Hand-over after the visit to a group of contract test laboratories. They run their own instruments for many years, and their own technicians repair them. They want an enclosed benchtop applicator that sprays samples from a microsyringe onto thin-layer chromatography plates, as dots or bands, without touching the layer. The operator loads plate and syringe by hand; a PC does the rest over USB. Plan for 150 a year.

- **Plates:** 50, 100 and 200 mm wide, up to 200 mm long, 0.2 to 5 mm thick. The start line lies 10 mm inside the plate's edge and is usable over the full width. Spraying speed up to 100 mm/s.
- **Syringe (theirs, fixed):** 100 µl over 60 mm, bore 1.46 mm, barrel 8 mm, needle 0.48 × 57 mm. Smallest dose 0.5 µl, settable to 1 %. Changed without tools; the drive must come down onto a fresh one within 20 s. A blocked needle must not burst the glass.
- **Supplies:** 220 V, 50 Hz, 90 W at most; clean gas at up to 6 bar through 6 mm tube.
- **Bench bay:** 500 mm wide, 550 deep and 900 high with the enclosure open, leads and tubes aside. No more than 18 kg.
- **Enclosure:** the plate stays visible. It opens with one hand, 30 N at most at the front edge, and stays wherever it is let go.
- **Solvents:** methanol, acetone and some chloroform. At least 100 ml of rinsings must be caught in something that lifts out.
- **Safety:** one switch on the front stops everything. IEC 61010-1 applies.
- **Repairs:** the spray head comes off as a unit with ordinary hand tools, and wearing parts are catalogue items.

We would build it in our own sheet-metal and small-parts workshop. There are no moulds or press dies for this product, and one fitter builds each machine.

## Design

**What moves, the plate or the head**

Spraying without contact puts no load on the head. What matters is that the needle keeps its gap over 200 mm of travel and that the dose is right. I set the gap at 1.5 mm.

Moving the plate under a fixed head is tempting, because the syringe then stands still. But the stroke has to cover the plate, some run-out and a place to prime, which makes 230 mm. A 200 mm plate then sweeps 430 mm. A 68 mm rinsing recess beside it and 27 mm for the enclosure and its pivots bring that to 525 mm, and the bay is 500. So the plate lies still against pins and the head crosses it. Four rear pins stand 10, 40, 90 and 170 mm from the plate's left edge, so every plate width meets at least two. A fifth pin sets the left edge.

The rail could hang high in the rear housing or lie low behind the deck. High up, the nozzle hangs some 250 mm below it, and 1 mrad of roll shifts the start line by 0.25 mm. I put it low. The rail's top is at 87 mm and the needle's tip at 90.5 mm above the bench, so roll hardly moves the line. The needle is 49 mm in front of the rail, so the same roll changes the gap by 0.05 mm.

The rail is an MGN12 with two blocks, on an 8 × 60 mm aluminium beam between two uprights. Carriage and head weigh about 1.2 kg by estimate. At mid-span the beam sags 11.8 × 356³ / (48 × 69 000 × 2560) = 0.06 mm. Bent sheet is not flat enough to level the rail with the deck, so a shim of 0.2 to 2 mm goes under each end of the beam.

A screw of 2 mm lead would have to turn at 3000 rpm for 100 mm/s. A GT2 belt on a 20-tooth pulley moves 40 mm a turn, so the motor runs at 150 rpm. Its 0.4 N·m gives 0.4 / 0.00637 = 63 N at the belt. Accelerating the head at 1 m/s² takes about 1 N, plus the drag of wipers and cables, so I rate the drive at 40 N.

The head slides 2 mm down and 5 mm up on two dowels in slots. That keeps the 1.5 mm gap for anything up to 7 mm thick. A knurled jack screw carries the head while its four clamp screws are slack.

**Nanolitres from a glass syringe**

One percent of 0.5 µl is 5 nl. The bore is 1.67 mm², so that is 3 µm of plunger. The traverse's belt drive moves 12.5 µm a microstep, or 21 nl, which is too coarse. A screw of 1 mm lead at 3200 microsteps a turn moves 0.31 µm, or 0.52 nl. Its acetal nut is in two halves with a spring between them, which takes up the play. At 300 rpm the pusher runs 5 mm/s, so its whole 70 mm takes 14 s.

The pusher's guide is loaded most at the bottom stop, which stands 40 mm from the screw. At the drive's 80 N peak that is 3.2 N·m; the long MGN9 block carries over 18.

That drive could burst the barrel, so the pusher does not press the button directly. It carries a hinged steel finger whose tail is held by a magnet. The button pushes 11 mm in front of the hinge and the magnet pulls 13 mm behind it, so 8.5 N at the magnet lets go at 10 N on the button, or 60 bar in the bore. Flipped up by hand, the same finger clears the way for changing the syringe. It only presses and never pulls, so homing draws in no air.

The syringe drops through an acetal cradle until the barrel's nose stands in a PTFE guide on the nozzle. The nose takes the plunger's force and the needle takes none. Gas enters the nozzle from the side and leaves round the needle through a 0.7 mm orifice. The cap turns on a fine thread to set how far the needle stands out.

**A hood that stays where it is left**

The front leans back 12° and the roof falls forward 12°. One acrylic sheet, bent hot, covers both, and a flat cheek is cemented to each end. Moulding is out at 150 a year; laser-cut acrylic needs no tool beyond a bending form.

The hood weighs 1.81 kg, some 0.06 of it the film on its inside, with its centre of mass 207 mm from the pivots, so it pulls with up to 3.7 N·m. Gas struts would need anchor points in acrylic and balance it at few angles. I use friction instead. Disc springs press each pivot together with 815 N, and four acetal washers give 4 × 815 × 0.2 × 7.3 mm = 4.8 N·m. They are bought M10 washers, as bushes and washers turned to our own sizes would be wearing parts that no catalogue has. The cheeks' reamed bores run on the pins themselves: 9 N on 10 × 4 mm is 0.2 N/mm², too little to wear them. Flats key the pins to the walls, so the hood cannot turn the nuts that set the springs.

**Sheet, bar and solvent**

The case is 1.5 mm DC01, laser cut, bent and powder coated. Every bend has an inside radius of one thickness. The base's sides are welded on before coating. The rinsing recess has a stainless liner, which needs a PTFE coat; the model still gives it the deck's paint.

Beam, spine and drive blocks are milled 6061. The spine's 1 mm seats hold the nozzle's fork level and the syringe's cradle upright. Sideways, the fitter sets the fork to the needle within its screws' 0.2 mm of play. The nozzle's body and cap are turned stainless. Motors, rails, bearings, belt, screw and switches are catalogue items.

The head's motor cable, switch cable and gas tube run through a drag chain under the carriage. It bends at R18, only five times the motor cable's 3.5 mm, so that cable must be a high-flex type. The cables end in one eight-way plug on the head.

The front rocker breaks both mains poles. That stops both motors, and the gas valve is normally closed.

**Building and mending**

The electrics go into the open base first. The beam is built up on the bench with motor, rail, belt and carriage, then set in. The deck follows, and the rail is shimmed level with it. The head is also a bench assembly, hung from the front. Then come the housing, roof and hood, whose springs are fitted through the open back before the rear panel closes it.

For repair, the head needs four M4 screws, one plug and one gas nut. The plug and nut lie in the cover's open lower back, where room is tight, as below.

**Against the visit's list**

- **Plates, start line, thickness:** met. The needle runs 14 mm past a 200 mm plate on the left and 16 mm on the right, 10 mm in front of the rear pins. A 200 mm long plate ends 42 mm behind the deck's front edge.
- **100 mm/s:** met. At 1 m/s² the run-up takes 5 mm of the 14 mm beside the plate.
- **Dose to 1 %:** 0.52 nl a microstep against 5 nl. Microsteps are uneven under load, so this is to be tested by weighing.
- **Fresh syringe:** no tools. With the pusher sent up before the hood is lifted, its 14 s leave 6 s of the 20 for the homing that the hood switch calls for; to be timed.
- **Blocked needle:** the 10 N release depends on the magnet; to be tested. That the glass stands 60 bar is for its maker to confirm.
- **Power:** met. The board is fused at 2 A, so 48 W, or about 56 W from the mains. The gas inlet is rated for 10 bar and the solenoid valve for 8; the ratings of the regulator, metering valve and nozzle fitting are still to be confirmed.
- **Bay:** met. 437 mm over the pivot caps, 467 deep and about 781 high with the hood open.
- **Mass:** 15 kg by estimate; to be weighed.
- **PC over USB:** the socket is wired to the board; the control program isn't shown yet.
- **Workshop:** no piece needs a mould or press die; one fitter's hours are to be timed.
- **Hood:** the plate shows through it. It needs 25 N straight up from shut, by calculation. It stays put only while friction is above about 0.16, and keeps under 30 N only below about 0.27; to be tested.
- **Rinsings:** met, 149 ml up to the liner's lifting eyes.
- **Solvents:** missed by the hood, as below; the powder coat is to be tested.
- **Front switch:** met. **IEC 61010-1:** missed as long as lifting the hood stops nothing and flammable vapour can reach the mains parts, as below; earth bonding is provided, to be tested.
- **Head as a unit:** missed so far. Four screws free it, but only 14 mm lies between its cover and the wall behind. Whether fingers and a spanner reach the plug and gas nut there is to be tested. Beside them the cover's sides end 20 mm from the wall, still tight for two fingers round a plug, so the cables and gas tube must be long enough for the freed head to come forward before they are undone; the extra length, and where it lies in use, is to be worked out.
- **Wearing parts from a catalogue:** missed for the needle guide, which we turn ourselves, and for the hood. The guide is shaped to their syringe: would the laboratories take both from us as stocked spares?

Some weak spots stay open, above all the missing hood switch. Chloroform and acetone craze acrylic, so splashes must be wiped off at once and a hood is a likely spare. Its inside is faced with clear self-adhesive FEP film, 0.05 mm thick, which neither solvent attacks, but not under the friction washers, where so slippery a film could let the hood drop; how well that protects the bend and the cemented corners is to be tested. If it fails, the hood needs another clear material. Flammable vapour from the rinsings can sink through the carriage's slot to the motors and mains parts; how to air or seal the case is to be worked out. Nothing stops the machine when the hood is lifted. A safety switch on the hood must then cut the 24 V to both motors and the gas valve, after which the machine has to home again. Where its contacts stand clear of solvent and vapour, how the hood works it and how soon the head then stops are to be worked out. There is no encoder, so a lost step shows only at the next homing, which must follow every plate. The rail blocks' wipers are their only seals; their life in silica dust is to be tested.

The model that follows does not yet have the hood switch, the liner's PTFE coat or the longer leads and tube. We will not release it until all of these are in, the hood's material and the vapour are settled, and the laboratories have agreed to both spares.

design.py (build123d, millimetres) builds the pieces and their assembly, and ends with product, the parts list, where each made piece names the folder of its shop programs. Its other words: bodies: what moves as one, the first standing still; joins: how the copies of a body hold; joints: a tree, each at 0 in the pose drawn; after: joints that move first; holds_by: the pair that keeps a setting, or hand, or load; stops: copies that meet at the end of a range; couples: gears, screws, belts and cables; followers: pushed along until they touch; cables: drawn only; order: each copy with the way it comes from, and how far; show: about six seconds of the product at work; comes_out: pulls right out; pushed: stays until it is moved on; in_place: wound, tied or threaded where it sits; carries: the load of its use; yearly: how many are made in a year; spec: the ratings, loads, sizes and flows of such a product; aside: pushed off its place meanwhile; drives: what moves each axis; tools: tool points with their payload; unit: two parts of one bought reducer or screw. Part 1 of 4:

FILE: design.py
"""Automatic sample applicator for thin-layer chromatography: a spray head that crosses a plate under a tinted hood."""

from functools import cache
from math import atan, cos, degrees, radians, sin, tan

from build123d import *


# ---- Case
WIDTH, DEPTH, BACK_Z = 410, 378, 385  # BACK_Z: the roof's rear edge
LEAN = 12  # the front leans back and the roof falls forward by this angle
DECK_Z = 87
TOWER_Y = 290  # front of the rear housing
NICHE_LEFT, NICHE_RIGHT, NICHE_Y = -148, 168, 346
LIP = 7  # the top cover's front lip
SHEET, LINER_SHEET = 1.5, 0.8  # every bend has an inside radius of one thickness
SEAM = 0.2  # gap at closed corners
FOOT_H, FOOT_D = 8, 20
FEET = [(x, y) for x in (-155, 155) for y in (55, 362)]
SIDE_RIM, FRONT_RIM_Y, BACK_RIM = 20, 42, 10
WALL_RETURN, WALL_FLANGE, NICHE_Z = 18, 18, 94  # NICHE_Z: lower edge of the inner wall
WALL_SCREW_X, WALL_SCREW_Y = 195, (298, 330, 362)
NICHE_SCREW_Y, NICHE_SCREW_Z = 300.5, (140, 310)
PANEL_SCREW_X, PANEL_SCREW_Z, ROOF_SCREW_X, ROOF_SCREW_Z = 195, (110, 230, 350), (-170, -60, 60, 170), 373
ROOF_SIDE, ROOF_BACK = 36, 20  # depth of the top cover's hidden flanges
VENT_L, VENT_W, VENT_PITCH = 40, 3, 8
PANEL_VENT_Z, FLOOR_VENT, BACK_VENT = 310, (128, 250), (-10, 45)
DRAIN, SHIELD_X, SHIELD_Y = (10, 294), (125, 170), 56  # the drains under the deck's rear edge, and the rim's tongue over the mains switch
HALF, SLOPE, RIM_Z = WIDTH / 2, tan(radians(LEAN)), DECK_Z - SHEET
FLOOR_Z, TURN = FOOT_H + SHEET, 2 * SHEET  # TURN: outside radius of a bend

# ---- Deck
DECK_W, DECK_FRONT, DECK_BACK, DECK_LIP = 396, 37, 296, 10
DECK_SCREWS = [(x, y) for x in (-192, 192) for y in (78, 218)]
TRAY_X, TRAY_Y, TRAY_W, TRAY_L, TRAY_H = -138, 137.5, 68, 159, 28
PLATE_X, PLATE_BACK, PLATE_W, PLATE_L, PLATE_T = 9, 279, 200, 100, 2
STOP_D = 5
STOP_PLACES, PLATE_LEFT = (10, 40, 90, 170), PLATE_X - PLATE_W / 2  # from the plate's left edge: plates 50, 100 and 200 wide each meet two or more
PLATE_STOPS = [(PLATE_LEFT + x, PLATE_BACK + STOP_D / 2) for x in STOP_PLACES] + [(PLATE_LEFT - STOP_D / 2, PLATE_BACK - 40)]
CUP_D, CUP_BORE, CUP_DEPTH, CUP_RIM_D, CUP_RIM_H = 12, 10, 20, 16, 0.8

# ---- Hood
ACRYLIC, HOOD_R, HOOD_GAP, HOOD_SETBACK = 4, 40, 2, 1.5
CHEEK_Z, CHEEK_BACK, SKIN_BACK = 69, 373, 285.5
EDGE_STRIP = 2  # the last part of the skin is a rubber strip
PIVOT_Y, PIVOT_Z = 331, 355
CAP_D, CAP_H, CAP_R = 20, 5.2, 2.5
PIVOT_D, PIVOT_L, PIVOT_FLATS, PIVOT_HEAD_D, PIVOT_HEAD_H = 10, 30, 8, 17.5, 4
PIVOT_BORE, WASHER_BORE, WASHER_D = 10.1, 10.5, 20  # the cheeks' reamed bores, and M10 washers as thick as HOOD_GAP
DISC_D, DISC_BORE, DISC_T, DISC_H, DISCS = 20, 10.2, 0.9, 1.15, 5  # in series, each 1.45 free and DISC_H fitted
PAD_D, PAD_H, PAD_X, PAD_Y = 10, 1.5, 180, 24.5

# ---- Traverse
NEEDLE_X, NEEDLE_Y, NEEDLE_LEFT, NEEDLE_RIGHT = -75, 269, -105, 125
OVERRUN = 3  # from the end of travel to a buffer
RAIL_Y, RAIL_L, RAIL_PITCH, RAIL_END = 318, 345, 25, 10  # MGN12; its ends stand clear of the beam's screws, which come out to change the shims
BLOCK_L, BLOCK_X, BLOCK_HOLES = 34.7, 18, (15, 20)  # MGN12C
BEAM_L, BEAM_W, BEAM_T, BEAM_Y, BEAM_Z = 368, 60, 8, 337, 79
UPRIGHT_X, UPRIGHT_T, UPRIGHT_HOLES, UPRIGHT_THREAD, DOWEL_DEPTH, SHIM_T = 178, 10, 20, 13, 8, 1
MOTOR_X, IDLER_X, PULLEY_Y, TENSION = -150, 158, 346, 4  # TENSION: the idler's travel each way
T_SLOT_W, T_SLOT_L = 5, 2 * TENSION + 14  # for a T-nut DIN 508 M4 x 5
PULLEY_R, PULLEY_TEETH, BELT_PITCH, BELT_W, BELT_T, BELT_Z = 6.1, 20, 2, 6, 0.6, 85.5  # GT2; BELT_T: its back, without the teeth
BIG_FRAME, BIG_LENGTH, BIG_HOLES, PILOT_D, SHAFT_D = 42, 40, 31, 22, 5  # NEMA 17
PILOT_BORE, PIN_HOLE = PILOT_D + 0.1, 4.05
BUFFER_D, BUFFER_Y = 10, 329.5
HOME_X, HOME_Y, SENSOR_HOLES, SENSOR_EAR = -115, 334, 19, 3
ANGLE_LEG, ANGLE_T, CARRIAGE_W, CARRIAGE_T = 50, 6, 68, 5
CABLE_SLOT_X, CABLE_SLOT_Y, CABLE_SLOT_L, CABLE_SLOT_W = 22.5, 300, 19, 8
BELT_BRACKET_Y, CLAMP_W, CLAMP_T, CLAMP_X, CLAMP_Z = (313, 323), 32, 3, 11, 91.5
CHAIN_Y, CHAIN_W, CHAIN_H, CHAIN_R, END_LINK_L, END_LINK_HOLES = 307, 20, 12, 18, 20, (4, 12)  # the holes are measured from a link's mouth
CHAIN_END_X, CHAIN_MOUTH = 21, 8  # mouths of the fixed end link, and of the moving one from the needle
HANGER_W, HANGER_Y, HANGER_SCREW_X, FLAG_Z = 24, 297.5, 7, 66
BLOCK_Z, BELT_Y = BEAM_Z + 13, PULLEY_Y - PULLEY_R - BELT_T
SHELF_Z = FLOOR_Z + CHAIN_H + 2 * CHAIN_R
CHAIN_FIXED, CHAIN_MOVING = ([mouth - x for x in END_LINK_HOLES] for mouth in (CHAIN_END_X, CHAIN_MOUTH))
CHAIN_LOOP_X = (NEEDLE_X + NEEDLE_LEFT) / 2 + CHAIN_MOUTH - END_LINK_L - OVERRUN
RAIL_HOLES = [x - RAIL_L / 2 for x in range(RAIL_END, RAIL_L, RAIL_PITCH)]
BUFFER_X = [end + way * (BLOCK_X + BLOCK_L / 2 + OVERRUN + BUFFER_D / 2) for end, way in ((NEEDLE_LEFT, -1), (NEEDLE_RIGHT, 1))]

# ---- Head: x and y from the needle, z from the bench
SPINE_W, SPINE_T, SPINE_FRONT, SPINE_BOTTOM, SPINE_TOP = 70, 6, 10, 95, 352
COVER_BACK, COVER_BOTTOM, COVER_OPEN_Z, COVER_SCREW_Z = 63, 104, 168, (200, 342)
HEIGHT_RANGE, HEIGHT_Z, HEIGHT_SCREW_X, HEIGHT_PIN_X, HEIGHT_PIN_Z, PIN_D = (-2, 5), (106, 132), 19, 26, (106, 124), 4
JACK_Z, JACK_L, JACK_PIN_L = 141, 30, 26  # underside of the jack screw's block, and the lengths of the screw and of the dowel that it stands on
SEAT, SINK = 1, 3.2  # depth of the seats that locate pieces on the spine, and of M3 counterbores
SLOT_W, SLOT_BOTTOM, SLOT_TOP, CORNER_R = 12, 223, 334, 3.5
TIP_GAP, NEEDLE_D, NEEDLE_L, BARREL_D, BORE_D = 1.5, 0.48, 57, 8, 1.46  # 100 microlitre syringe
FLANGE_Z, FLANGE_D, FLANGE_T, BUTTON_D, BUTTON_T = 226, 13, 4, 8, 3.2
STROKE, FILL, LIFT, BUTTON_Z = 70, 4, 4.5, 240  # BUTTON_Z: the button's top with the barrel empty; FILL and LIFT: how far plunger and pusher stand above that
CRADLE_LEFT, CRADLE_RIGHT, CRADLE_FRONT, CRADLE_BOTTOM, CRADLE_TOP = -21, 11, -7, 160, 221
CRADLE_FACE, WING_TOP, EYE_LEFT, EYE_Z, RIB_X, CRADLE_SCREWS = 4.5, 200, -9, 205, 7, ((-15, 183), (0, 196))
VALVE_X, VALVE_Y, VALVE_Z, VALVE_TOP = -29, 1, 158, 225
FORK_Z, FORK_T, FORK_W, FORK_FRONT, FORK_SCREW_X = 128, 10, 22, -8, 7.5
NOZZLE_D, NECK_D, NOZZLE_BOTTOM, NOZZLE_TOP, PORT_Z, PORT_FLAT = 14, 10, 102, 146, 119, 6
ORIFICE_D, GAS_BORE, FINE_D, FINE_PITCH, RING_SEAT_D, RING_NECK_D = 0.7, 3, 8, 0.75, 8.2, 6.6  # FINE: the thread of cap and guide
STAND_OUT, CAP_GAP = 0.5, 0.8  # the needle's tip below the orifice, and how far the cap can be screwed up to set it
SCREW_X, SCREW_Y, SCREW_D, SCREW_LEAD, SCREW_BOTTOM, SCREW_TOP = -20, 36, 6.35, 1, 177, 297
SMALL_FRAME, SMALL_LENGTH, SMALL_HOLES = 28, 40, 23  # NEMA 11
MOUNT_Z, MOUNT_T, MOUNT_W, SHELF_SCREW_X = 310, 7, 29, 6
THRUST_Z, THRUST_T, THRUST_W, BEARING_D, JOURNAL_D = 275, 8, 20, 12, 4  # F604 bearings
COUPLING_Z, COUPLING_L, COUPLING_D, STUB_D = 288, 20, 16, 3
GUIDE_X, GUIDE_Z, GUIDE_L, GUIDE_PITCH, GUIDE_H, RUNNER_Z, RUNNER_HOLES = 15, 252.5, 115, 20, 10, 217, (15, 16)  # MGN9H
LUG_Z, SLIDE_T, SLIDE_LEFT, SLIDE_EDGE, SLIDE_RIGHT, SLIDE_BACK = 188, 7.5, -31, 4, 26, 47
NUT_D, NUT_BORE, NUT_FLANGE_D, NUT_FLANGE_T, NUT_PCD = 12, 12.2, 21, 3, 16.5
PUSHER_W, PUSHER_T, PUSHER_FRONT, PUSHER_FOOT, PUSHER_LIP, CHEEK_END, PUSHER_SCREW_X = 10, 8, 8, 19, 3, 17, (8, 14.5)
FINGER_W, FINGER_H, FINGER_NOSE, FINGER_TAIL, HINGE_Y, HINGE_Z, HINGE_D = 6, 6.2, -7, 30, 11, 3.5, 2.5  # heights from the button's top
MAGNET_Y, MAGNET_D, MAGNET_H, MAGNET_GAP = 24, 6, 6, 0.2
BUMP_X, BUMP_Z, BUMP_W, BUMP_T, BUMP_REACH, BUMP_SCREW_X = 19.5, 174, 17, 8, 14, 4.5  # the bottom stop; BUMP_REACH: from a block's root to its screw
TOP_SENSOR_X, TOP_SENSOR_Z, SENSOR_SPACER, FLAG_H = 22, 336, 5, 14
HEAD_SOCKET_X, HEAD_SOCKET_Z, HEAD_SOCKET_HOLES, HEAD_SOCKET_FOOT, HEAD_WAYS = -3, 151, 30, 4, 8
SPINE_BACK, TIP_Z = SPINE_FRONT + SPINE_T, DECK_Z + PLATE_T + TIP_GAP
FRONT_SEAT, BACK_SEAT = SPINE_FRONT + SEAT, SPINE_BACK - SEAT
SLIDE_Y, PUSHER_Z, BUMP_Y, JACK_Y = SPINE_BACK + GUIDE_H, BUTTON_Z + FINGER_H, BACK_SEAT + BUMP_REACH, FRONT_SEAT - BUMP_REACH
GUIDE_HOLES = [GUIDE_Z + GUIDE_PITCH * (k - 2.5) for k in range(6)]
NUT_HOLES = [(NUT_PCD / 2 * cos(radians(a)), NUT_PCD / 2 * sin(radians(a))) for a in (90, 210, 330)]

# ---- Electrics and gas
ROCKER_X, ROCKER_Z, ROCKER_W, ROCKER_H, ROCKER_TILT = 147, 48, 22, 30, 12
GAS_PORT_Y, GAS_PORT_Z, GAS_PORT_D = 127, 28, 11
INLET_X, USB_X, SOCKET_Z, INLET_W, INLET_H, USB_W, USB_H, USB_HOLES = 125, 55, 36, 47, 27, 13, 12, 30  # IEC C14 and USB B
SUPPLY_X, SUPPLY_Y, SUPPLY_W, SUPPLY_L, SUPPLY_H, SUPPLY_HOLES, TERMINAL_PITCH = 128, 170, 97, 99, 30, 55, 9.5
BOARD_X, BOARD_Y, BOARD_W, BOARD_L, BOARD_T, STANDOFF = -10, 190, 140, 100, 1.6, 8
BOARD_HOLES, BOARD_HOLE_D, BOARD_R = [(x, y) for x in (-65, 0, 65) for y in (-45, 45)], 3.2, 2
PLUG_PITCH = 2.5  # JST XH
PLUGS = {"power": (2, 58, -30), "valve": (2, -22, 42), "traverse home": (3, -58, -28), "plunger home": (3, 46, 42),
         "traverse motor": (4, -56, 28), "plunger motor": (4, 20, 42), "usb": (5, 56, 24)}  # ways, x and y on the board
GAS_Y, GAS_Z, GAS_DEPTH, SOLENOID_X, GAS_HOLES, GAS_SCREW_Z = 261.5, 26, 22, -70, 16, 33
REGULATOR_X, REGULATOR_Z, REGULATOR_PORTS, ELBOW_D = -85, 44, 40, 10  # outside, on the base's back
GAS_BRACKET, GAS_FOOT_X, GAS_FOOT_Y = (-88, -52), (-81, -59), 284
EARTH, DECK_EARTH, WALL_EARTH = (100, 285), (150, 240), (318, 120)
BOARD_Z = FOOT_H + STANDOFF

TIGHT, SNUG, LEAD_IN = 0.02, 0.01, 0.3  # interference of dowels and of bearings (N7), and the chamfer of their seats
UP, DOWN, LEFT, RIGHT, FRONT, BACK = (0, 0, 1), (0, 0, -1), (-1, 0, 0), (1, 0, 0), (0, -1, 0), (0, 1, 0)
ON_FLOOR = (Align.CENTER, Align.CENTER, Align.MIN)
PITCH = {2: 0.4, 2.5: 0.45, 3: 0.5, 4: 0.7, 5: 0.8, 6: 1, 10: 1.5}
CLEAR = {2: 2.4, 2.5: 2.9, 3: 3.4, 4: 4.5, 5: 5.5, 6: 6.4}
COUNTERBORE = {3: 6, 5: 9.5}
CLINCH_HOLE = {3: 4.2, 4: 5.4}


def roof(y):
    return BACK_Z - (DEPTH - y) * SLOPE


def face_y(z):
    return (z - FOOT_H) * SLOPE


def square(a, b=None):
    return [(u * a / 2, v * (b or a) / 2) for u in (-1, 1) for v in (-1, 1)]


def at(x, y, z, way=UP, spin=0):
    """A place whose z axis points along way."""
    return Plane((x, y, z), x_dir=BACK if way in (LEFT, RIGHT) else RIGHT, z_dir=way).location * Rot(0, 0, spin)


def head(x, y, z, way=UP, spin=0):
    return at(NEEDLE_X + x, NEEDLE_Y + y, z, way, spin)


# ---- Features


def rods(places, way, d, length, mode=Mode.ADD):
    with Locations(*[Plane(p, z_dir=way) for p in places]):
        Cylinder(d / 2, length, align=ON_FLOOR, mode=mode)


def holes(places, way, d, depth):
    rods(places, way, d, depth, Mode.SUBTRACT)


def tapped(places, way, d, depth):
    """Blind threads, with the tap drill two pitches deeper."""
    holes(places, way, d, depth)
    holes(places, way, d - PITCH[d], depth + 2 * PITCH[d])


def lead_in(places, way, d, size=LEAD_IN):
    with Locations(*[Plane(p, z_dir=way) for p in places]):
        Cone(d / 2 + size, d / 2, size, align=ON_FLOOR, mode=Mode.SUBTRACT)


def brick(xs, ys, zs, mode=Mode.ADD):
    with Locations((sum(xs) / 2, sum(ys) / 2, sum(zs) / 2)):
        Box(abs(xs[1] - xs[0]), abs(ys[1] - ys[0]), abs(zs[1] - zs[0]), mode=mode)


def hexagon(across, z0, z1, mode=Mode.ADD):
    with BuildSketch(Plane.XY.offset(z0)) as outline:
        RegularPolygon(across / 2, 6, major_radius=False)
    extrude(outline.sketch, amount=z1 - z0, mode=mode)


def turned(profile):
    """Revolves (diameter, z) corners about Z."""
    with BuildSketch(Plane.XZ) as half:
        Polygon(*[(d / 2, z) for d, z in profile], align=None)
    revolve(half.sketch, Axis.Z)


def panel(plane, corners, t=SHEET):
    """A flat of sheet on plane; its corners are points of the piece."""
    with BuildSketch(plane) as flat:
        Polygon(*[tuple(plane.to_local_coords(Vector(c)))[:2] for c in corners], align=None)
    extrude(flat.sketch, amount=t, dir=plane.z_dir)


def fold(plane, ends, angle, t=SHEET, radius=None):
    """A bend on the edge between ends, whose flange lies to their left; gives the flange's plane. A positive angle folds toward the plane's normal."""
    normal, radius = plane.z_dir, radius or t
    a, b = (Vector(p) - normal * (Vector(p) - plane.origin).dot(normal) for p in ends)
    axis = Axis(a + normal * (t + radius if angle > 0 else -radius), b - a if angle > 0 else a - b)
    revolve(Face(Wire.make_polygon([a, b, b + normal * t, a + normal * t])), axis, abs(angle))
    return Plane(axis.position + (a - axis.position).rotate(axis, abs(angle)), x_dir=b - a, z_dir=normal.rotate(axis, abs(angle)))


def taper(wide, narrow, angle):
    """The length of a cone of this included angle between two diameters."""
    return (wide - narrow) / 2 / tan(radians(angle / 2))


def setback(angle, radius=TURN):
    return radius * tan(radians(angle / 2))


def vents(plane, columns, rows):
    with BuildSketch(plane) as slots:
        with GridLocations(VENT_L + 10, VENT_PITCH, columns, rows):
            SlotOverall(VENT_L, VENT_W)
    extrude(slots.sketch, amount=TURN, both=True, mode=Mode.SUBTRACT)


def pan(w, l, h, t):
    """An open box, w x l x h outside. Its corners are welded tight; the beads are left out"""
    x, y, r = w / 2 - 2 * t, l / 2 - 2 * t, 2 * t
    panel(Plane.XY, [(-x, -y, 0), (x, -y, 0), (x, y, 0), (-x, y, 0)], t)
    for s in (-1, 1):
        side = fold(Plane.XY, [(s * x, s * y, 0), (s * x, -s * y, 0)], 90, t)
        panel(side, [(0, -l / 2, r), (0, l / 2, r), (0, l / 2, h), (0, -l / 2, h)], t)
        end, reach = fold(Plane.XY, [(-s * x, s * y, 0), (s * x, s * y, 0)], 90, t), w / 2 - t - SEAM
        panel(end, [(-reach, 0, r), (reach, 0, r), (reach, 0, h), (-reach, 0, h)], t)


# ---- Case

ROCKER_PLACE = at(ROCKER_X, face_y(ROCKER_Z), ROCKER_Z, (0, -cos(radians(LEAN)), sin(radians(LEAN))))
WALL_SCREWS = [(s * WALL_SCREW_X, y) for s in (-1, 1) for y in WALL_SCREW_Y]
UPRIGHT_SCREWS = [(x, BEAM_Y + y) for x, y in square(2 * UPRIGHT_X, 2 * UPRIGHT_HOLES)]
SUPPLY_SCREWS = [(SUPPLY_X, SUPPLY_Y + s * SUPPLY_HOLES / 2) for s in (-1, 1)]
STANDOFFS = [(BOARD_X + x, BOARD_Y + y) for x, y in BOARD_HOLES]
FLOOR_SCREWS = SUPPLY_SCREWS + [(x, GAS_FOOT_Y) for x in GAS_FOOT_X] + [(x, CHAIN_Y) for x in CHAIN_FIXED]
USB_SCREWS = [USB_X + s * USB_HOLES / 2 for s in (-1, 1)]
REGULATOR_SCREWS, ELBOWS = ([REGULATOR_X + s * pitch / 2 for s in (-1, 1)] for pitch in (GAS_HOLES, REGULATOR_PORTS))
PANEL_SCREWS = [(s * PANEL_SCREW_X, z) for s in (-1, 1) for z in PANEL_SCREW_Z] + [(x, ROOF_SCREW_Z) for x in ROOF_SCREW_X]

BASE_H = RIM_Z - FOOT_H
BROW, RIM_X, RIM_BACK = BASE_H * SLOPE + setback(90 - LEAN), HALF - TURN, DEPTH - TURN  # where the flat of the rim begins


@cache
def make_base():
    """Floor, leaning front and back, with their rims. The two sides are welded on and ground flush"""
    t, x = SHEET, HALF - SHEET
    toe, high = setback(90 + LEAN), BASE_H - TURN
    low, top = toe * cos(radians(LEAN)), BASE_H - setback(90 - LEAN) * cos(radians(LEAN))
    with BuildPart() as base:
        panel(Plane.XY, [(-x, toe, 0), (x, toe, 0), (x, RIM_BACK, 0), (-x, RIM_BACK, 0)], t)
        front = fold(Plane.XY, [(x, toe, 0), (-x, toe, 0)], 90 + LEAN, t)
        panel(front, [(-x, low * SLOPE, low), (x, low * SLOPE, low), (x, top * SLOPE, top), (-x, top * SLOPE, top)], t)
        rim, mitre = fold(front, [(RIM_X, top * SLOPE, top), (-RIM_X, top * SLOPE, top)], 90 - LEAN, t), RIM_X - (FRONT_RIM_Y - BROW)
        tongue = [(SHIELD_X[1], FRONT_RIM_Y, 0), (SHIELD_X[1], SHIELD_Y, 0), (SHIELD_X[0], SHIELD_Y, 0), (SHIELD_X[0], FRONT_RIM_Y, 0)]  # leads a spill past the switch's terminals
        panel(rim, [(-RIM_X, BROW, 0), (RIM_X, BROW, 0), (mitre, FRONT_RIM_Y, 0), *tongue, (-mitre, FRONT_RIM_Y, 0)], t)
        rear = fold(Plane.XY, [(-x, RIM_BACK, 0), (x, RIM_BACK, 0)], 90, t)
        panel(rear, [(-x, 0, TURN), (x, 0, TURN), (x, 0, high), (-x, 0, high)], t)
        rim, mitre = fold(rear, [(-RIM_X, 0, high), (RIM_X, 0, high)], 90, t), HALF - BACK_RIM
        panel(rim, [(-RIM_X, RIM_BACK, 0), (RIM_X, RIM_BACK, 0), (mitre, DEPTH - BACK_RIM, 0), (-mitre, DEPTH - BACK_RIM, 0)], t)
        for places, d in ((FEET, CLINCH_HOLE[4]), (STANDOFFS, CLINCH_HOLE[3]), (UPRIGHT_SCREWS, CLEAR[5]), (FLOOR_SCREWS, CLEAR[3]), ([EARTH], 4)):
            holes([(*p, 0) for p in places], UP, d, t)
        for places, z, d in ((USB_SCREWS, SOCKET_Z, CLEAR[3]), (REGULATOR_SCREWS, REGULATOR_Z, CLEAR[3]), (ELBOWS, REGULATOR_Z, ELBOW_D + 1)):
            holes([(x, DEPTH, z - FOOT_H) for x in places], FRONT, d, t)
        with BuildSketch(Plane(Pos(0, 0, -FOOT_H) * ROCKER_PLACE)):
            Rectangle(ROCKER_W, ROCKER_H)
        extrude(amount=-t, mode=Mode.SUBTRACT)
        with BuildSketch(Plane.XZ.offset(-DEPTH)):
            for centre, w, h in ((INLET_X, INLET_W, INLET_H), (USB_X, USB_W, USB_H)):
                with Locations((centre, SOCKET_Z - FOOT_H)):
                    Rectangle(w, h)
        extrude(amount=t, mode=Mode.SUBTRACT)
        vents(Plane((*FLOOR_VENT, 0)), 2, 5)
        vents(Plane((*DRAIN, 0)), 6, 1)
        vents(Plane((BACK_VENT[0], DEPTH, BACK_VENT[1] - FOOT_H), x_dir=RIGHT, z_dir=FRONT), 2, 6)
    return base.part


def base_side():
    """A left-hand side with its rim; the origin is its lower front corner."""
    t, high, first, last, notch = SHEET, BASE_H - TURN, BROW + 2 * SEAM, RIM_BACK - 2 * SEAM, DEPTH - BACK_RIM - 2 * SEAM
    with BuildPart() as side:
        panel(Plane.YZ, [(0, 0, 0), (0, DEPTH, 0), (0, DEPTH, high), (0, high * SLOPE, high)], t)
        fillet(side.edges().filter_by(Axis.X).group_by(Axis.Z)[0], TURN)
        rim = fold(Plane.YZ, [(0, first, high), (0, last, high)], 90, t)
        panel(rim, [(TURN, first, 0), (TURN, last, 0), (BACK_RIM, notch, 0), (SIDE_RIM, notch, 0), (SIDE_RIM, first + SIDE_RIM - TURN, 0)], t)
        holes([(HALF + x, y, BASE_H) for x, y in DECK_SCREWS + WALL_SCREWS if x < 0], DOWN, CLINCH_HOLE[4], t)
    return side.part


@cache
def make_left_base_side():
    with BuildPart() as side:
        add(base_side())
        holes([(0, GAS_PORT_Y, GAS_PORT_Z - FOOT_H)], RIGHT, GAS_PORT_D + 0.5, SHEET)
    return side.part


@cache
def make_right_base_side():
    with BuildPart() as side:
        add(base_side())
        mirror(about=Plane.YZ, mode=Mode.REPLACE)
    return side.part


@cache
def make_deck():
    """The work surface; its rear edge is turned down beside the carriage's slot."""
    x, shoulder, root = DECK_W / 2, TOWER_Y - 0.5, DECK_BACK - 2 * SHEET
    left, right = NICHE_LEFT + 1, NICHE_RIGHT - 1
    with BuildPart() as deck:
        panel(Plane.XY, [(-x, DECK_FRONT, 0), (x, DECK_FRONT, 0), (x, shoulder, 0), (right, shoulder, 0), (right, root, 0), (left, root, 0), (left, shoulder, 0), (-x, shoulder, 0)], SHEET)
        fillet(deck.edges().filter_by(Axis.Z).group_by(Axis.Y)[0], 2)
        lip = fold(Plane.XY, [(left, root, 0), (right, root, 0)], -90, SHEET)
        panel(lip, [(left, 0, -SHEET), (right, 0, -SHEET), (right, 0, SHEET - DECK_LIP), (left, 0, SHEET - DECK_LIP)], SHEET)
        with BuildSketch(), Locations((TRAY_X, TRAY_Y)):
            RectangleRounded(TRAY_W, TRAY_L, 1)
        extrude(amount=SHEET, mode=Mode.SUBTRACT)
        holes([(*p, 0) for p in DECK_SCREWS], UP, CLEAR[4], SHEET)
        holes([(*p, 0) for p in PLATE_STOPS], UP, CLEAR[3], SHEET)
        holes([(NEEDLE_LEFT, NEEDLE_Y, 0)], UP, CUP_D + 0.5, SHEET)
    return deck.part


@cache
def make_tray():
    with BuildPart() as tray:
        pan(TRAY_W + 2 * SHEET, TRAY_L + 2 * SHEET, TRAY_H, SHEET)
    return tray.part


@cache
def make_waste_liner():
    """The syringe is rinsed over it by hand. It lifts out of the tray by an eye at each end"""
    with BuildPart() as liner:
        pan(TRAY_W - 2, TRAY_L - 5, TRAY_H - 1, LINER_SHEET)
        holes([(0, -TRAY_L / 2, TRAY_H - 8)], BACK, 8, TRAY_L)
    return liner.part


def side_wall(column):
    """A left-hand wall with its column; the origin is its outer front corner on the rim."""
    back, top = DEPTH - SHEET - TURN - TOWER_Y, lambda y: roof(TOWER_Y + y) - RIM_Z
    low = top(0) - 3
    with BuildPart() as wall:
        panel(Plane.YZ, [(0, TURN, TURN), (0, back, TURN), (0, back, top(back)), (0, TURN, top(TURN))])
        front = fold(Plane.YZ, [(0, TURN, TURN), (0, TURN, low)], 90)
        panel(front, [(TURN, 0, 0), (column - TURN, 0, 0), (column - TURN, 0, low), (TURN, 0, low)])
        inward = fold(front, [(column - TURN, 0, 0), (column - TURN, 0, low)], 90)
        panel(inward, [(0, TURN, 0), (0, WALL_RETURN, 0), (0, WALL_RETURN, low), (0, TURN, low)])
        rear = fold(Plane.YZ, [(0, back, top(back) - 3), (0, back, TURN)], 90)
        panel(rear, [(TURN, 0, TURN), (WALL_FLANGE, 0, TURN), (WALL_FLANGE, 0, top(back) - 3), (TURN, 0, top(back) - 3)])
        foot = fold(Plane.YZ, [(0, back, TURN), (0, TURN, TURN)], 90)
        panel(foot, [(TURN, TURN, 0), (SIDE_RIM, TURN, 0), (SIDE_RIM, back, 0), (TURN, back, 0)])
        holes([(HALF - WALL_SCREW_X, y - TOWER_Y, 0) for y in WALL_SCREW_Y], UP, 5, SHEET)
        holes([(column, NICHE_SCREW_Y - TOWER_Y, z - RIM_Z) for z in NICHE_SCREW_Z], LEFT, 4, SHEET)
        holes([(HALF - PANEL_SCREW_X, back + TURN, z - RIM_Z) for z in PANEL_SCREW_Z], FRONT, CLINCH_HOLE[3], SHEET)
        with BuildSketch(Plane.YZ) as keyed, Locations((PIVOT_Y - TOWER_Y, PIVOT_Z - RIM_Z)):  # takes the flats of the pivot pin
            Circle(PIVOT_D / 2 + 0.15)
            Rectangle(PIVOT_FLATS + 0.3, 2 * PIVOT_D, mode=Mode.INTERSECT)
        extrude(keyed.sketch, amount=SHEET, mode=Mode.SUBTRACT)
    return wall.part


@cache
def make_left_wall():
    return side_wall(HALF + NICHE_LEFT)


@cache
def make_right_wall():
    with BuildPart() as wall:
        add(side_wall(HALF - NICHE_RIGHT))
        mirror(about=Plane.YZ, mode=Mode.REPLACE)
    return wall.part


@cache
def make_inner_wall():
    """The niche that the head runs in; the origin is at its lower edge, on the machine's middle."""
    left, right, front = NICHE_LEFT - 2 * SHEET, NICHE_RIGHT + 2 * SHEET, TOWER_Y + 3 - NICHE_Y
    top = lambda y: roof(NICHE_Y + y) - 2 - NICHE_Z
    back, high = Plane((0, SHEET, 0), x_dir=RIGHT, z_dir=FRONT), top(-SHEET)
    with BuildPart() as wall:
        panel(back, [(left + TURN, 0, 0), (right - TURN, 0, 0), (right - TURN, 0, high), (left + TURN, 0, high)])
        for s, x in ((-1, left), (1, right)):
            wing = fold(back, [(x - s * TURN, 0, high), (x - s * TURN, 0, 0)][::s], 90)
            panel(wing, [(0, -SHEET, 0), (0, front, 0), (0, front, top(front)), (0, -SHEET, high)])
            holes([(x, NICHE_SCREW_Y - NICHE_Y, z - NICHE_Z) for z in NICHE_SCREW_Z], (-s, 0, 0), CLINCH_HOLE[3], SHEET)
    return wall.part


@cache
def make_top_cover():
    """The roof; the pivot pins and the rear panel hold it. The origin is on its top, over the back of the case."""
    c, x = cos(radians(LEAN)), HALF - SHEET - TURN
    on = lambda x, y: (x, y, y * SLOPE)
    lip_y = TOWER_Y - SEAM - SHEET - DEPTH
    front, back = lip_y + setback(90 - LEAN) * c, -SHEET - setback(90 + LEAN) * c
    top = Plane((0, 0, 0), x_dir=RIGHT, z_dir=(0, SLOPE, -1))
    with BuildPart() as cover:
        panel(top, [on(-x, front), on(x, front), on(x, back), on(-x, back)])
        lip, z = fold(top, [on(-x, front), on(x, front)], 90 - LEAN), lip_y * SLOPE
        panel(lip, [(-HALF, 0, z - setback(90 - LEAN)), (HALF, 0, z - setback(90 - LEAN)), (HALF, 0, z - LIP), (-HALF, 0, z - LIP)])
        reach, z = HALF - WALL_FLANGE - 1, -SHEET * SLOPE - setback(90 + LEAN)
        rear = fold(top, [on(reach, back), on(-reach, back)], 90 + LEAN)
        panel(rear, [(-reach, 0, z), (reach, 0, z), (reach, 0, -ROOF_BACK), (-reach, 0, -ROOF_BACK)])
        for s in (-1, 1):
            first, last = Vector(on(s * x, front + 2)), Vector(on(s * x, back - 1))
            side = fold(top, [first, last][::s], 90)
            panel(side, [first + top.z_dir * TURN, last + top.z_dir * TURN, last + top.z_dir * TURN + (0, 0, TURN - ROOF_SIDE), first + top.z_dir * TURN + (0, 0, TURN - ROOF_SIDE)])
            holes([(s * (HALF - SHEET), PIVOT_Y - DEPTH, PIVOT_Z - BACK_Z)], (-s, 0, 0), PIVOT_D + 0.5, SHEET)
        holes([(x, -SHEET, ROOF_SCREW_Z - BACK_Z) for x in ROOF_SCREW_X], FRONT, CLINCH_HOLE[3], SHEET)
    return cover.part


@cache
def make_rear_panel():
    """Lies flat, with its lower edge on the x axis"""
    high = roof(DEPTH - SHEET) - RIM_Z
    with BuildPart() as rear:
        with BuildSketch(), Locations((0, high / 2)):
            RectangleRounded(WIDTH, high, 1.5)
        extrude(amount=SHEET)
        holes([(x, z - RIM_Z, 0) for x, z in PANEL_SCREWS], UP, 4, SHEET)
        vents(Plane((0, PANEL_VENT_Z - RIM_Z, 0)), 5, 6)
    return rear.part


@cache
def make_gas_bracket():
    """Carries the solenoid valve; the origin is under the face that it bears on"""
    (left, right), t, face = GAS_BRACKET, SHEET, GAS_Y + GAS_DEPTH / 2
    toe, high = GAS_FOOT_Y + 6 - face, GAS_SCREW_Z + 8 - FLOOR_Z
    with BuildPart() as bracket:
        panel(Plane.XY, [(left, 2 * t, 0), (right, 2 * t, 0), (right, toe, 0), (left, toe, 0)], t)
        leg = fold(Plane.XY, [(right, 2 * t, 0), (left, 2 * t, 0)], 90, t)
        panel(leg, [(left, 0, 2 * t), (right, 0, 2 * t), (right, 0, high), (left, 0, high)], t)
        fillet(bracket.edges().filter_by(Axis.Y).group_by(Axis.Z)[-1], 3)
        holes([(x, GAS_FOOT_Y - face, 0) for x in GAS_FOOT_X], UP, CLINCH_HOLE[3], t)
        holes([(x, 0, GAS_SCREW_Z - FLOOR_Z) for x in GAS_SCREWS], BACK, CLEAR[3], t)
    return bracket.part


GAS_SCREWS = [SOLENOID_X + s * GAS_HOLES / 2 for s in (-1, 1)]


STOP_L, STOP_RELIEF_D, STOP_RELIEF_L, EDGE = 6, 2.3, 1.2, 0.3  # EDGE: the chamfer of turned pieces


@cache
def make_plate_stop():
    with BuildPart() as stop:
        turned([(0, PLATE_T), (STOP_D - 2 * EDGE, PLATE_T), (STOP_D, PLATE_T - EDGE), (STOP_D, 0), (STOP_RELIEF_D, 0), (STOP_RELIEF_D, -STOP_RELIEF_L), (3, -STOP_RELIEF_L),
                (3, 0.4 - STOP_L), (2.2, -STOP_L), (0, -STOP_L)])
    return stop.part


CUP_FLOOR = 1.5 - CUP_DEPTH


@cache
def make_purge_cup():
    """Hangs in the deck at the left end of the needle's line; it takes the priming shot and what is left of a sample, and lifts out"""
    with BuildPart() as cup:
        turned([(0, -CUP_DEPTH), (CUP_D - 2, -CUP_DEPTH), (CUP_D, 1 - CUP_DEPTH), (CUP_D, 0), (CUP_RIM_D, 0), (CUP_RIM_D, CUP_RIM_H),
                (CUP_BORE + 2 * EDGE, CUP_RIM_H), (CUP_BORE, CUP_RIM_H - EDGE), (CUP_BORE, CUP_FLOOR), (0, CUP_FLOOR)])
    return cup.part


# ---- Hood: built about its pivot

KNEE_Z = (BACK_Z - (DEPTH - HOOD_SETBACK + FOOT_H * SLOPE) * SLOPE) / (1 - SLOPE**2)  # where the front and the slope would meet
KNEE = Vector(0, face_y(KNEE_Z) + HOOD_SETBACK - PIVOT_Y, KNEE_Z - PIVOT_Z)
KNEE_ANGLE = 90 - 2 * LEAN
SKIN_Z = RIM_Z + PAD_H + ACRYLIC * sin(radians(LEAN))  # outer edge of the skin's foot
HOOD_FRONT = Plane((0, face_y(SKIN_Z) + HOOD_SETBACK - PIVOT_Y, SKIN_Z - PIVOT_Z), x_dir=LEFT, z_dir=(0, 1, -SLOPE))
SKIN_EDGE = Vector(0, SKIN_BACK - PIVOT_Y, roof(SKIN_BACK) - PIVOT_Z)
HOOD_OPEN = 2 * (degrees(atan(-SKIN_EDGE.Y / SKIN_EDGE.Z)) - LEAN)  # the edge strip lands on the roof, just past balance
ROOF_RUN = Vector(0, 1, SLOPE).normalized()
SKIN_END = SKIN_EDGE - ROOF_RUN * EDGE_STRIP


@cache
def make_hood_skin():
    """One sheet, bent hot. The FEP film on its inside, 0.05 thick, is left out"""
    rise, across, tangent = Vector(0, SLOPE, 1).normalized(), Vector(HALF + HOOD_GAP, 0, 0), setback(KNEE_ANGLE, HOOD_R)
    foot, below, above = HOOD_FRONT.origin, KNEE - rise * tangent, KNEE + ROOF_RUN * tangent
    with BuildPart() as skin:
        panel(HOOD_FRONT, [foot - across, foot + across, below + across, below - across], ACRYLIC)
        slope = fold(HOOD_FRONT, [below + across, below - across], KNEE_ANGLE, ACRYLIC, HOOD_R - ACRYLIC)
        panel(slope, [above - across, above + across, SKIN_END + across, SKIN_END - across], ACRYLIC)
    return skin.part


@cache
def make_hood_cheek():
    """Lies flat: x runs toward the back of the machine and y upward. Its film, left out too, stays clear of the friction washer"""
    back, low = CHEEK_BACK - PIVOT_Y, CHEEK_Z - PIVOT_Z
    with BuildPart() as cheek:
        with BuildSketch() as outline:
            Polygon((face_y(CHEEK_Z) + HOOD_SETBACK - PIVOT_Y, low), (back, low), (back, roof(CHEEK_BACK) - PIVOT_Z), (KNEE.Y, KNEE.Z), align=None)
            knee, *corners = outline.vertices().sort_by_distance((KNEE.Y, KNEE.Z, 0))
            fillet(corners, 2)
            fillet(outline.vertices().sort_by_distance(knee)[0], HOOD_R)
            Circle(PIVOT_BORE / 2, mode=Mode.SUBTRACT)
        extrude(amount=ACRYLIC / 2, both=True)
    return cheek.part


PIVOT_OUT = 2 * HOOD_GAP + ACRYLIC  # from the wall to the pin's head, with a washer on each side of the cheek
PIVOT_ROUND, PIVOT_PLAIN, PIVOT_CHAMFER = 7, 13, 1  # from the head to the flats and to the thread
PIVOT_SHAPE = [(PIVOT_D - 2 * PIVOT_CHAMFER, -PIVOT_L), (PIVOT_D, PIVOT_CHAMFER - PIVOT_L), (PIVOT_D, 0), (PIVOT_HEAD_D, 0)]


@cache
def make_pivot_pin():
    """Its flats key it to the wall, so the hood cannot turn the lock nut that sets the springs; the origin is under its head"""
    with BuildPart() as pin:
        turned([(0, -PIVOT_L), *PIVOT_SHAPE, (PIVOT_HEAD_D, PIVOT_HEAD_H - 0.5), (PIVOT_HEAD_D - 1, PIVOT_HEAD_H), (0, PIVOT_HEAD_H)])
        for s in (-1, 1):
            brick((s * PIVOT_FLATS / 2, s * PIVOT_D), (-PIVOT_D, PIVOT_D), (-PIVOT_L, -PIVOT_ROUND), Mode.SUBTRACT)
    return pin.part


CAP_WALL, CAP_SEAT_D = 1.5, PIVOT_HEAD_D - 0.08
CAP_SKIRT = PIVOT_OUT + PIVOT_HEAD_H + CAP_WALL - CAP_H  # from the wall to the cap's rim
CAP_HOLLOW = [(CAP_SEAT_D + 2 * EDGE, 0), (CAP_SEAT_D, EDGE), (CAP_SEAT_D, CAP_H - CAP_WALL)]


@cache
def make_pivot_cap():
    """Pressed on the pivot pin's head, just clear of the washer under it."""
    with BuildPart() as cap:
        turned([*CAP_HOLLOW, (0, CAP_H - CAP_WALL), (0, CAP_H), (CAP_D, CAP_H), (CAP_D, 0)])
        fillet(cap.edges().group_by(Axis.Z)[-1], CAP_R)
    return cap.part


# ---- Traverse


UPRIGHT_TOP = BEAM_Z - BEAM_T - SHIM_T


@cache
def make_upright():
    high, screws = UPRIGHT_TOP - FLOOR_Z, (-UPRIGHT_HOLES, UPRIGHT_HOLES)
    with BuildPart() as upright:
        Box(UPRIGHT_T, BEAM_W, high, align=ON_FLOOR)
        tapped([(0, y, 0) for y in screws], UP, 5, UPRIGHT_THREAD)
        tapped([(0, y, high) for y in screws], DOWN, 5, UPRIGHT_THREAD)
        holes([(0, 0, high)], DOWN, PIN_D - TIGHT, DOWEL_DEPTH)
        holes([(0, 0, high)], DOWN, PIN_D - 0.2, DOWEL_DEPTH + 2)
        lead_in([(0, 0, high)], DOWN, PIN_D - TIGHT)
    return upright.part


@cache
def make_level_shim():
    """One under each end of the beam, picked from 0.2 to 2 thick so that the rail runs level with the deck."""
    with BuildPart() as shim:
        with BuildSketch():
            RectangleRounded(UPRIGHT_T, BEAM_W, 1)
            Circle(CLEAR[PIN_D] / 2, mode=Mode.SUBTRACT)
            with Locations((0, -UPRIGHT_HOLES), (0, UPRIGHT_HOLES)):
                Circle(CLEAR[5] / 2, mode=Mode.SUBTRACT)
        extrude(amount=SHIM_T)
    return shim.part


BIG_SCREWS = [(MOTOR_X + x, PULLEY_Y + y) for x, y in square(BIG_HOLES)]
HOME_SCREWS = [(HOME_X, HOME_Y + s * SENSOR_HOLES / 2) for s in (-1, 1)]


@cache
def make_cross_beam():
    """The origin is the middle of its top face."""
    on = lambda places, z=0: [(x, y - BEAM_Y, z) for x, y in places]
    pins, motor = [(s * UPRIGHT_X, BEAM_Y) for s in (-1, 1)], [(MOTOR_X, PULLEY_Y)]
    with BuildPart() as beam:
        with BuildSketch():
            RectangleRounded(BEAM_L, BEAM_W, 2)
            with Locations((IDLER_X, PULLEY_Y - BEAM_Y)):
                SlotOverall(T_SLOT_L, T_SLOT_W, mode=Mode.SUBTRACT)
        extrude(amount=-BEAM_T)
        holes(on([(x, RAIL_Y) for x in RAIL_HOLES] + [(x, BUFFER_Y) for x in BUFFER_X] + HOME_SCREWS), DOWN, 3, BEAM_T)
        holes(on(UPRIGHT_SCREWS), DOWN, CLEAR[5], BEAM_T)
        holes(on(UPRIGHT_SCREWS), DOWN, COUNTERBORE[5], 5.2)
        holes(on(BIG_SCREWS), DOWN, CLEAR[3], BEAM_T)
        holes(on(BIG_SCREWS), DOWN, COUNTERBORE[3], 3.5)
        for places, d in ((pins, PIN_HOLE), (motor, PILOT_BORE)):
            holes(on(places), DOWN, d, BEAM_T)
            lead_in(on(places, -BEAM_T), UP, d)
    return beam.part


IDLER_Z = BELT_Z - 4  # underside of the idler's bearings
SPACER_BORE, SPACER_D, SPACER_NOSE_D, SPACER_H = 4.1, 12, 5.6, IDLER_Z - BEAM_Z
SPACER_COLLAR_H = SPACER_H - 0.8


@cache
def make_idler_spacer():
    """Its collar stands across the beam's slot, and its nose bears on the inner ring."""
    with BuildPart() as spacer:
        turned([(SPACER_BORE, 0), (SPACER_D, 0), (SPACER_D, SPACER_COLLAR_H), (SPACER_NOSE_D, SPACER_COLLAR_H), (SPACER_NOSE_D, SPACER_H), (SPACER_BORE, SPACER_H)])
    return spacer.part


CARRIAGE_Y = NEEDLE_Y + SPINE_BACK
BLOCK_SCREWS = [(s * BLOCK_X + x, RAIL_Y + y) for s in (-1, 1) for x, y in square(*BLOCK_HOLES)]
HEIGHT_SCREWS = [(s * HEIGHT_SCREW_X, z) for s in (-1, 1) for z in HEIGHT_Z]


@cache
def make_carriage():
    """A length of angle, faced underneath; the origin is the middle of its heel."""
    high = ANGLE_LEG - ANGLE_T + CARRIAGE_T
    with BuildPart() as carriage:
        with BuildSketch(Plane.YZ):
            Polygon((0, 0), (ANGLE_LEG, 0), (ANGLE_LEG, CARRIAGE_T), (ANGLE_T, CARRIAGE_T), (ANGLE_T, high), (0, high), align=None)
        extrude(amount=CARRIAGE_W / 2, both=True)
        with BuildSketch(), Locations((CABLE_SLOT_X, CABLE_SLOT_Y - CARRIAGE_Y)):
            SlotOverall(CABLE_SLOT_L, CABLE_SLOT_W)
        extrude(amount=CARRIAGE_T, mode=Mode.SUBTRACT)
        holes([(x, y - CARRIAGE_Y, 0) for x, y in BLOCK_SCREWS], UP, CLEAR[3], CARRIAGE_T)
        holes([(0, y - CARRIAGE_Y, 0) for y in BELT_BRACKET_Y], UP, 3, CARRIAGE_T)
        tapped([(s * HANGER_SCREW_X, ANGLE_T / 2, 0) for s in (-1, 1)], UP, 3, 7.5)
        holes([(x, 0, z - BLOCK_Z) for x, z in HEIGHT_SCREWS], BACK, 4, ANGLE_T)
        holes([(HEIGHT_PIN_X, 0, z - BLOCK_Z) for z in HEIGHT_PIN_Z], BACK, PIN_D - TIGHT, ANGLE_T)
        lead_in([(HEIGHT_PIN_X, 0, z - BLOCK_Z) for z in HEIGHT_PIN_Z], BACK, PIN_D - TIGHT)
    return carriage.part


CLAMP_BOTTOM, CLAMP_TOP = BELT_Z - BELT_W / 2 - 1, BLOCK_Z + CARRIAGE_T - SHEET


@cache
def make_belt_bracket():
    """The origin is on the carriage's top, over the belt's back."""
    t, z, x = SHEET, BLOCK_Z + CARRIAGE_T, 6
    toe = BELT_BRACKET_Y[0] - 5 - BELT_Y
    with BuildPart() as bracket:
        panel(Plane.XY, [(-x, toe, 0), (x, toe, 0), (x, -2 * t, 0), (-x, -2 * t, 0)], t)
        leg = fold(Plane.XY, [(-x, -2 * t, 0), (x, -2 * t, 0)], -90, t)
        ear = [(x + t, 0, -t), (x + t, 0, 0), (CLAMP_W / 2, 0, 0), (CLAMP_W / 2, 0, CLAMP_BOTTOM - z)]
        panel(leg, ear + [(-u, v, w) for u, v, w in reversed(ear)], t)
        holes([(0, y - BELT_Y, 0) for y in BELT_BRACKET_Y], UP, CLEAR[3], t)
        holes([(s * CLAMP_X, 0, CLAMP_Z - z) for s in (-1, 1)], FRONT, CLINCH_HOLE[3], t)
    return bracket.part


CLAMP_GROOVE_W, CLAMP_GROOVE_H, CLAMP_STEP = 1.2, 0.75, BELT_Z + BELT_W / 2 + 0.2
CLAMP_GROOVE_L = CLAMP_STEP - CLAMP_BOTTOM - 0.1
CLAMP_GROOVES = [BELT_PITCH * k for k in range(-7, 8)]


@cache
def make_belt_clamp():
    """Its grooves take the teeth at both ends of the belt. The origin is on the face that meets the bracket, between the screws."""
    low, step = CLAMP_BOTTOM - CLAMP_Z, CLAMP_STEP - CLAMP_Z
    with BuildPart() as clamp:
        with BuildSketch(), Locations((0, (CLAMP_TOP + CLAMP_BOTTOM) / 2 - CLAMP_Z)):
            RectangleRounded(CLAMP_W, CLAMP_TOP - CLAMP_BOTTOM, 1)
        extrude(amount=-CLAMP_T)
        brick((-CLAMP_W, CLAMP_W), (low, step), (-BELT_T, 0), Mode.SUBTRACT)
        with BuildSketch(Plane.XY.offset(-BELT_T)), Locations(*[(x, low) for x in CLAMP_GROOVES]):
            SlotOverall(2 * CLAMP_GROOVE_L, CLAMP_GROOVE_W, rotation=90)
        extrude(amount=-CLAMP_GROOVE_H, mode=Mode.SUBTRACT)
        holes([(s * CLAMP_X, 0, 0) for s in (-1, 1)], DOWN, CLEAR[3], CLAMP_T)
    return clamp.part


@cache
def make_chain_hanger():
    """Reaches through the deck's slot to the drag chain; its upturned end is the home flag. The origin is the carriage's."""
    t, x = SHEET, HANGER_W / 2
    web, flag, shelf = HANGER_Y - CARRIAGE_Y, HOME_Y + t / 2 - CARRIAGE_Y, SHELF_Z - BLOCK_Z
    top = Plane.XY.offset(-t)
    with BuildPart() as hanger:
        panel(top, [(-x, -2, 0), (x, -2, 0), (x, web - t, 0), (-x, web - t, 0)], t)
        drop = fold(top, [(-x, web - t, 0), (x, web - t, 0)], -90, t)
        panel(drop, [(-x, 0, -2 * t), (x, 0, -2 * t), (x, 0, shelf + 2 * t), (-x, 0, shelf + 2 * t)], t)
        level = fold(drop, [(-x, 0, shelf + 2 * t), (x, 0, shelf + 2 * t)], 90, t)
        panel(level, [(-x, web + 2 * t, 0), (x, web + 2 * t, 0), (x, flag - 2 * t, 0), (-x, flag - 2 * t, 0)], t)
        blade = fold(level, [(-x, flag - 2 * t, 0), (x, flag - 2 * t, 0)], 90, t)
        panel(blade, [(-x, 0, shelf + 2 * t), (x, 0, shelf + 2 * t), (x, 0, FLAG_Z - BLOCK_Z), (-x, 0, FLAG_Z - BLOCK_Z)], t)
        with BuildSketch(), Locations(*[(s * HANGER_SCREW_X, ANGLE_T / 2) for s in (-1, 1)]):
            SlotCenterToCenter(2, CLEAR[3], rotation=90)  # to centre the flag in its switch
        extrude(amount=-t, mode=Mode.SUBTRACT)
        holes([(x, CHAIN_Y - CARRIAGE_Y, shelf) for x in CHAIN_MOVING], UP, CLEAR[3], t)
    return hanger.part


# ---- Head

SHELF_SCREWS = [(SCREW_X + s * SHELF_SCREW_X, z) for z in (THRUST_Z + THRUST_T / 2, MOUNT_Z + MOUNT_T / 2) for s in (-1, 1)]
BUMP_SCREWS, JACK_SCREWS = ([(x + s * BUMP_SCREW_X, z + BUMP_T / 2) for s in (-1, 1)] for x, z in ((BUMP_X, BUMP_Z), (HEIGHT_PIN_X, JACK_Z)))
FORK_SCREWS = [(s * FORK_SCREW_X, FORK_Z + FORK_T / 2) for s in (-1, 1)]
HEIGHT_SLOTS = {CLEAR[4]: HEIGHT_SCREWS, PIN_D + 0.08: [(HEIGHT_PIN_X, z) for z in HEIGHT_PIN_Z]}  # by width

HEIGHT_TRAVEL, HEIGHT_MIDDLE = HEIGHT_RANGE[1] - HEIGHT_RANGE[0], sum(HEIGHT_RANGE) / 2
SEAT_L, SEAT_R, SEAT_END, SEAT_PLAY = 38, 3, 3.25, 0.1  # SEAT_END: how far a seat runs past its piece
# Seats as x and z of the middle, width and height. Those of fork and cradle put nozzle and barrel in line.
BACK_SEATS = [(x, z + t / 2, SEAT_L, t + SEAT_PLAY) for x, z, t in ((SCREW_X, MOUNT_Z, MOUNT_T), (SCREW_X, THRUST_Z, THRUST_T), (BUMP_X + 5, BUMP_Z, BUMP_T))]
FRONT_SEATS = {"fork": (0, FORK_Z + FORK_T / 2, FORK_W + 2 * SEAT_END, FORK_T + SEAT_PLAY),
               "cradle": ((CRADLE_LEFT + CRADLE_RIGHT) / 2, (CRADLE_BOTTOM + CRADLE_TOP) / 2, CRADLE_RIGHT - CRADLE_LEFT + SEAT_PLAY, CRADLE_TOP - CRADLE_BOTTOM + 2 * SEAT_END),
               "jack block": (HEIGHT_PIN_X + (SEAT_L - BUMP_W) / 2 - SEAT_END, JACK_Z + BUMP_T / 2, SEAT_L, BUMP_T + SEAT_PLAY)}
TOP_SENSOR_SCREWS = [(TOP_SENSOR_X + s * SENSOR_HOLES / 2, TOP_SENSOR_Z) for s in (-1, 1)]
HEAD_SOCKET_SCREWS = [(HEAD_SOCKET_X + s * HEAD_SOCKET_HOLES / 2, HEAD_SOCKET_Z) for s in (-1, 1)]


@cache
def make_spine():
    """The head's front plate: the syringe stands before it and its drive behind. The origin is the middle of its lower front edge."""
    on = lambda places, y=0: [(x, y, z - SPINE_BOTTOM) for x, z in places]
    with BuildPart() as spine:
        with BuildSketch(Plane.XZ):
            Rectangle(SPINE_W, SPINE_TOP - SPINE_BOTTOM, align=(Align.CENTER, Align.MIN))
            with Locations((0, (SLOT_TOP + SLOT_BOTTOM) / 2 - SPINE_BOTTOM)):
                RectangleRounded(SLOT_W, SLOT_TOP - SLOT_BOTTOM, CORNER_R, mode=Mode.SUBTRACT)
            for w, places in HEIGHT_SLOTS.items():
                with Locations(*[(x, z - HEIGHT_MIDDLE - SPINE_BOTTOM) for x, z in places]):
                    SlotCenterToCenter(HEIGHT_TRAVEL, w, rotation=90, mode=Mode.SUBTRACT)
        extrude(amount=-SPINE_T)
        for seats, y in ((BACK_SEATS, SPINE_T), (FRONT_SEATS.values(), SEAT)):
            with BuildSketch(Plane.XZ.offset(-y)):
                for x, z, w, h in seats:
                    with Locations((x, z - SPINE_BOTTOM)):
                        RectangleRounded(w, h, SEAT_R)
            extrude(amount=SEAT, mode=Mode.SUBTRACT)
        holes(on(SHELF_SCREWS + BUMP_SCREWS + FORK_SCREWS + JACK_SCREWS), BACK, CLEAR[3], SPINE_T)
        holes(on(SHELF_SCREWS + BUMP_SCREWS), BACK, COUNTERBORE[3], SINK)
        holes(on(FORK_SCREWS + JACK_SCREWS, SPINE_T), FRONT, COUNTERBORE[3], SINK)
        holes(on([*CRADLE_SCREWS, *TOP_SENSOR_SCREWS, *HEAD_SOCKET_SCREWS, *[(GUIDE_X, z) for z in GUIDE_HOLES]]), BACK, 3, SPINE_T)
        holes(on([(VALVE_X, VALVE_Z)]), BACK, CLEAR[6], SPINE_T)
        for s in (-1, 1):
            tapped(on([(s * SPINE_W / 2, z) for z in COVER_SCREW_Z], SPINE_T / 2), (-s, 0, 0), 3, 7)
    return spine.part


@cache
def make_head_cover():
    """Open low at the back, so that the head pulls forward off the carriage and its plug can be reached; the origin is behind the middle of its lower edge."""
    x, low, high, front = SPINE_W / 2 - SHEET, COVER_OPEN_Z - COVER_BOTTOM, SPINE_TOP - COVER_BOTTOM, SPINE_FRONT - COVER_BACK
    with BuildPart() as cover:
        panel(Plane.XZ, [(-x, 0, low), (x, 0, low), (x, 0, high), (-x, 0, high)])
        for s in (-1, 1):
            side = fold(Plane.XZ, [(s * x, 0, high), (s * x, 0, low)][::s], 90)
            panel(side, [(0, -TURN, low), (0, -2 * TURN, low), (0, -2 * TURN, 0), (0, front, 0), (0, front, high), (0, -TURN, high)])
            holes([(s * SPINE_W / 2, front + SPINE_T / 2, z - COVER_BOTTOM) for z in COVER_SCREW_Z], (s, 0, 0), CLEAR[3], SHEET)
    return cover.part


def shelf(w, t, root, tip, screw_x):
    """A plate that stands in a seat of the spine, with two threads in that edge."""
    with BuildSketch() as outline:
        with Locations((0, (root + tip) / 2)):
            Rectangle(w, tip - root)
        fillet(outline.vertices().group_by(Axis.Y)[-1], 2)
    extrude(outline.sketch, amount=t)
    tapped([(s * screw_x, root, t / 2) for s in (-1, 1)], BACK, 3, 8)


@cache
def make_motor_mount():
    with BuildPart() as mount:
        shelf(MOUNT_W, MOUNT_T, BACK_SEAT - SCREW_Y, MOUNT_W / 2, SHELF_SCREW_X)
        holes([(0, 0, 0)], UP, PILOT_BORE, MOUNT_T)
        lead_in([(0, 0, MOUNT_T)], DOWN, PILOT_BORE)
        holes([(*p, 0) for p in square(SMALL_HOLES)], UP, CLEAR[2.5], MOUNT_T)
    return mount.part


@cache
def make_bearing_block():
    """A flanged bearing goes into each end of its bore"""
    with BuildPart() as block:
        shelf(THRUST_W, THRUST_T, BACK_SEAT - SCREW_Y, THRUST_W / 2, SHELF_SCREW_X)
        holes([(0, 0, 0)], UP, BEARING_D - SNUG, THRUST_T)
        lead_in([(0, 0, 0)], UP, BEARING_D - SNUG)
        lead_in([(0, 0, THRUST_T)], DOWN, BEARING_D - SNUG)
    return block.part


@cache
def make_stop_block():
    """One carries the plunger's stop screw, and one the jack screw that sets the nozzle's height"""
    with BuildPart() as block:
        shelf(BUMP_W, BUMP_T, -BUMP_REACH, 5, BUMP_SCREW_X)
        holes([(0, 0, 0)], UP, 3, BUMP_T)
    return block.part


RUNNER_SCREWS = [(GUIDE_X + x, RUNNER_Z + z) for x, z in square(*RUNNER_HOLES)]


@cache
def make_slide():
    """Joins the nut to the guide block and the pusher; the origin is at its lower front edge, behind the needle"""
    high, left = PUSHER_Z - LUG_Z, SLIDE_EDGE
    with BuildPart() as slide:
        with BuildSketch(Plane.XZ) as outline:
            Polygon((SLIDE_LEFT, 0), (SLIDE_RIGHT, 0), (SLIDE_RIGHT, high), (left, high), (left, SLIDE_T), (SLIDE_LEFT, SLIDE_T), align=None)
            fillet(outline.vertices().sort_by_distance((left, SLIDE_T, 0))[0], CORNER_R)
        extrude(amount=-SLIDE_T)
        brick((SLIDE_LEFT, SLIDE_RIGHT), (0, SLIDE_BACK - SLIDE_Y), (0, SLIDE_T))
        nut = Vector(SCREW_X, SCREW_Y - SLIDE_Y, 0)
        holes([nut], UP, NUT_BORE, SLIDE_T)
        holes([nut + p for p in NUT_HOLES], UP, 2, SLIDE_T)
        holes([(x, 0, z - LUG_Z) for x, z in RUNNER_SCREWS], BACK, CLEAR[3], SLIDE_T)
        tapped([(x, SLIDE_T / 2, high) for x in PUSHER_SCREW_X], DOWN, 3, 7.5)
    return slide.part


FINGER_SLOT, FINGER_RELIEF, RELIEF_END, RELIEF_R, FINGER_STOP_Y = FINGER_W + 0.4, 0.3, FINGER_TAIL - 2, 2.5, HINGE_Y + FINGER_H - HINGE_Z
MAGNET_BORE, PUSHER_BACK = MAGNET_D + 0.1, SLIDE_Y + SLIDE_T
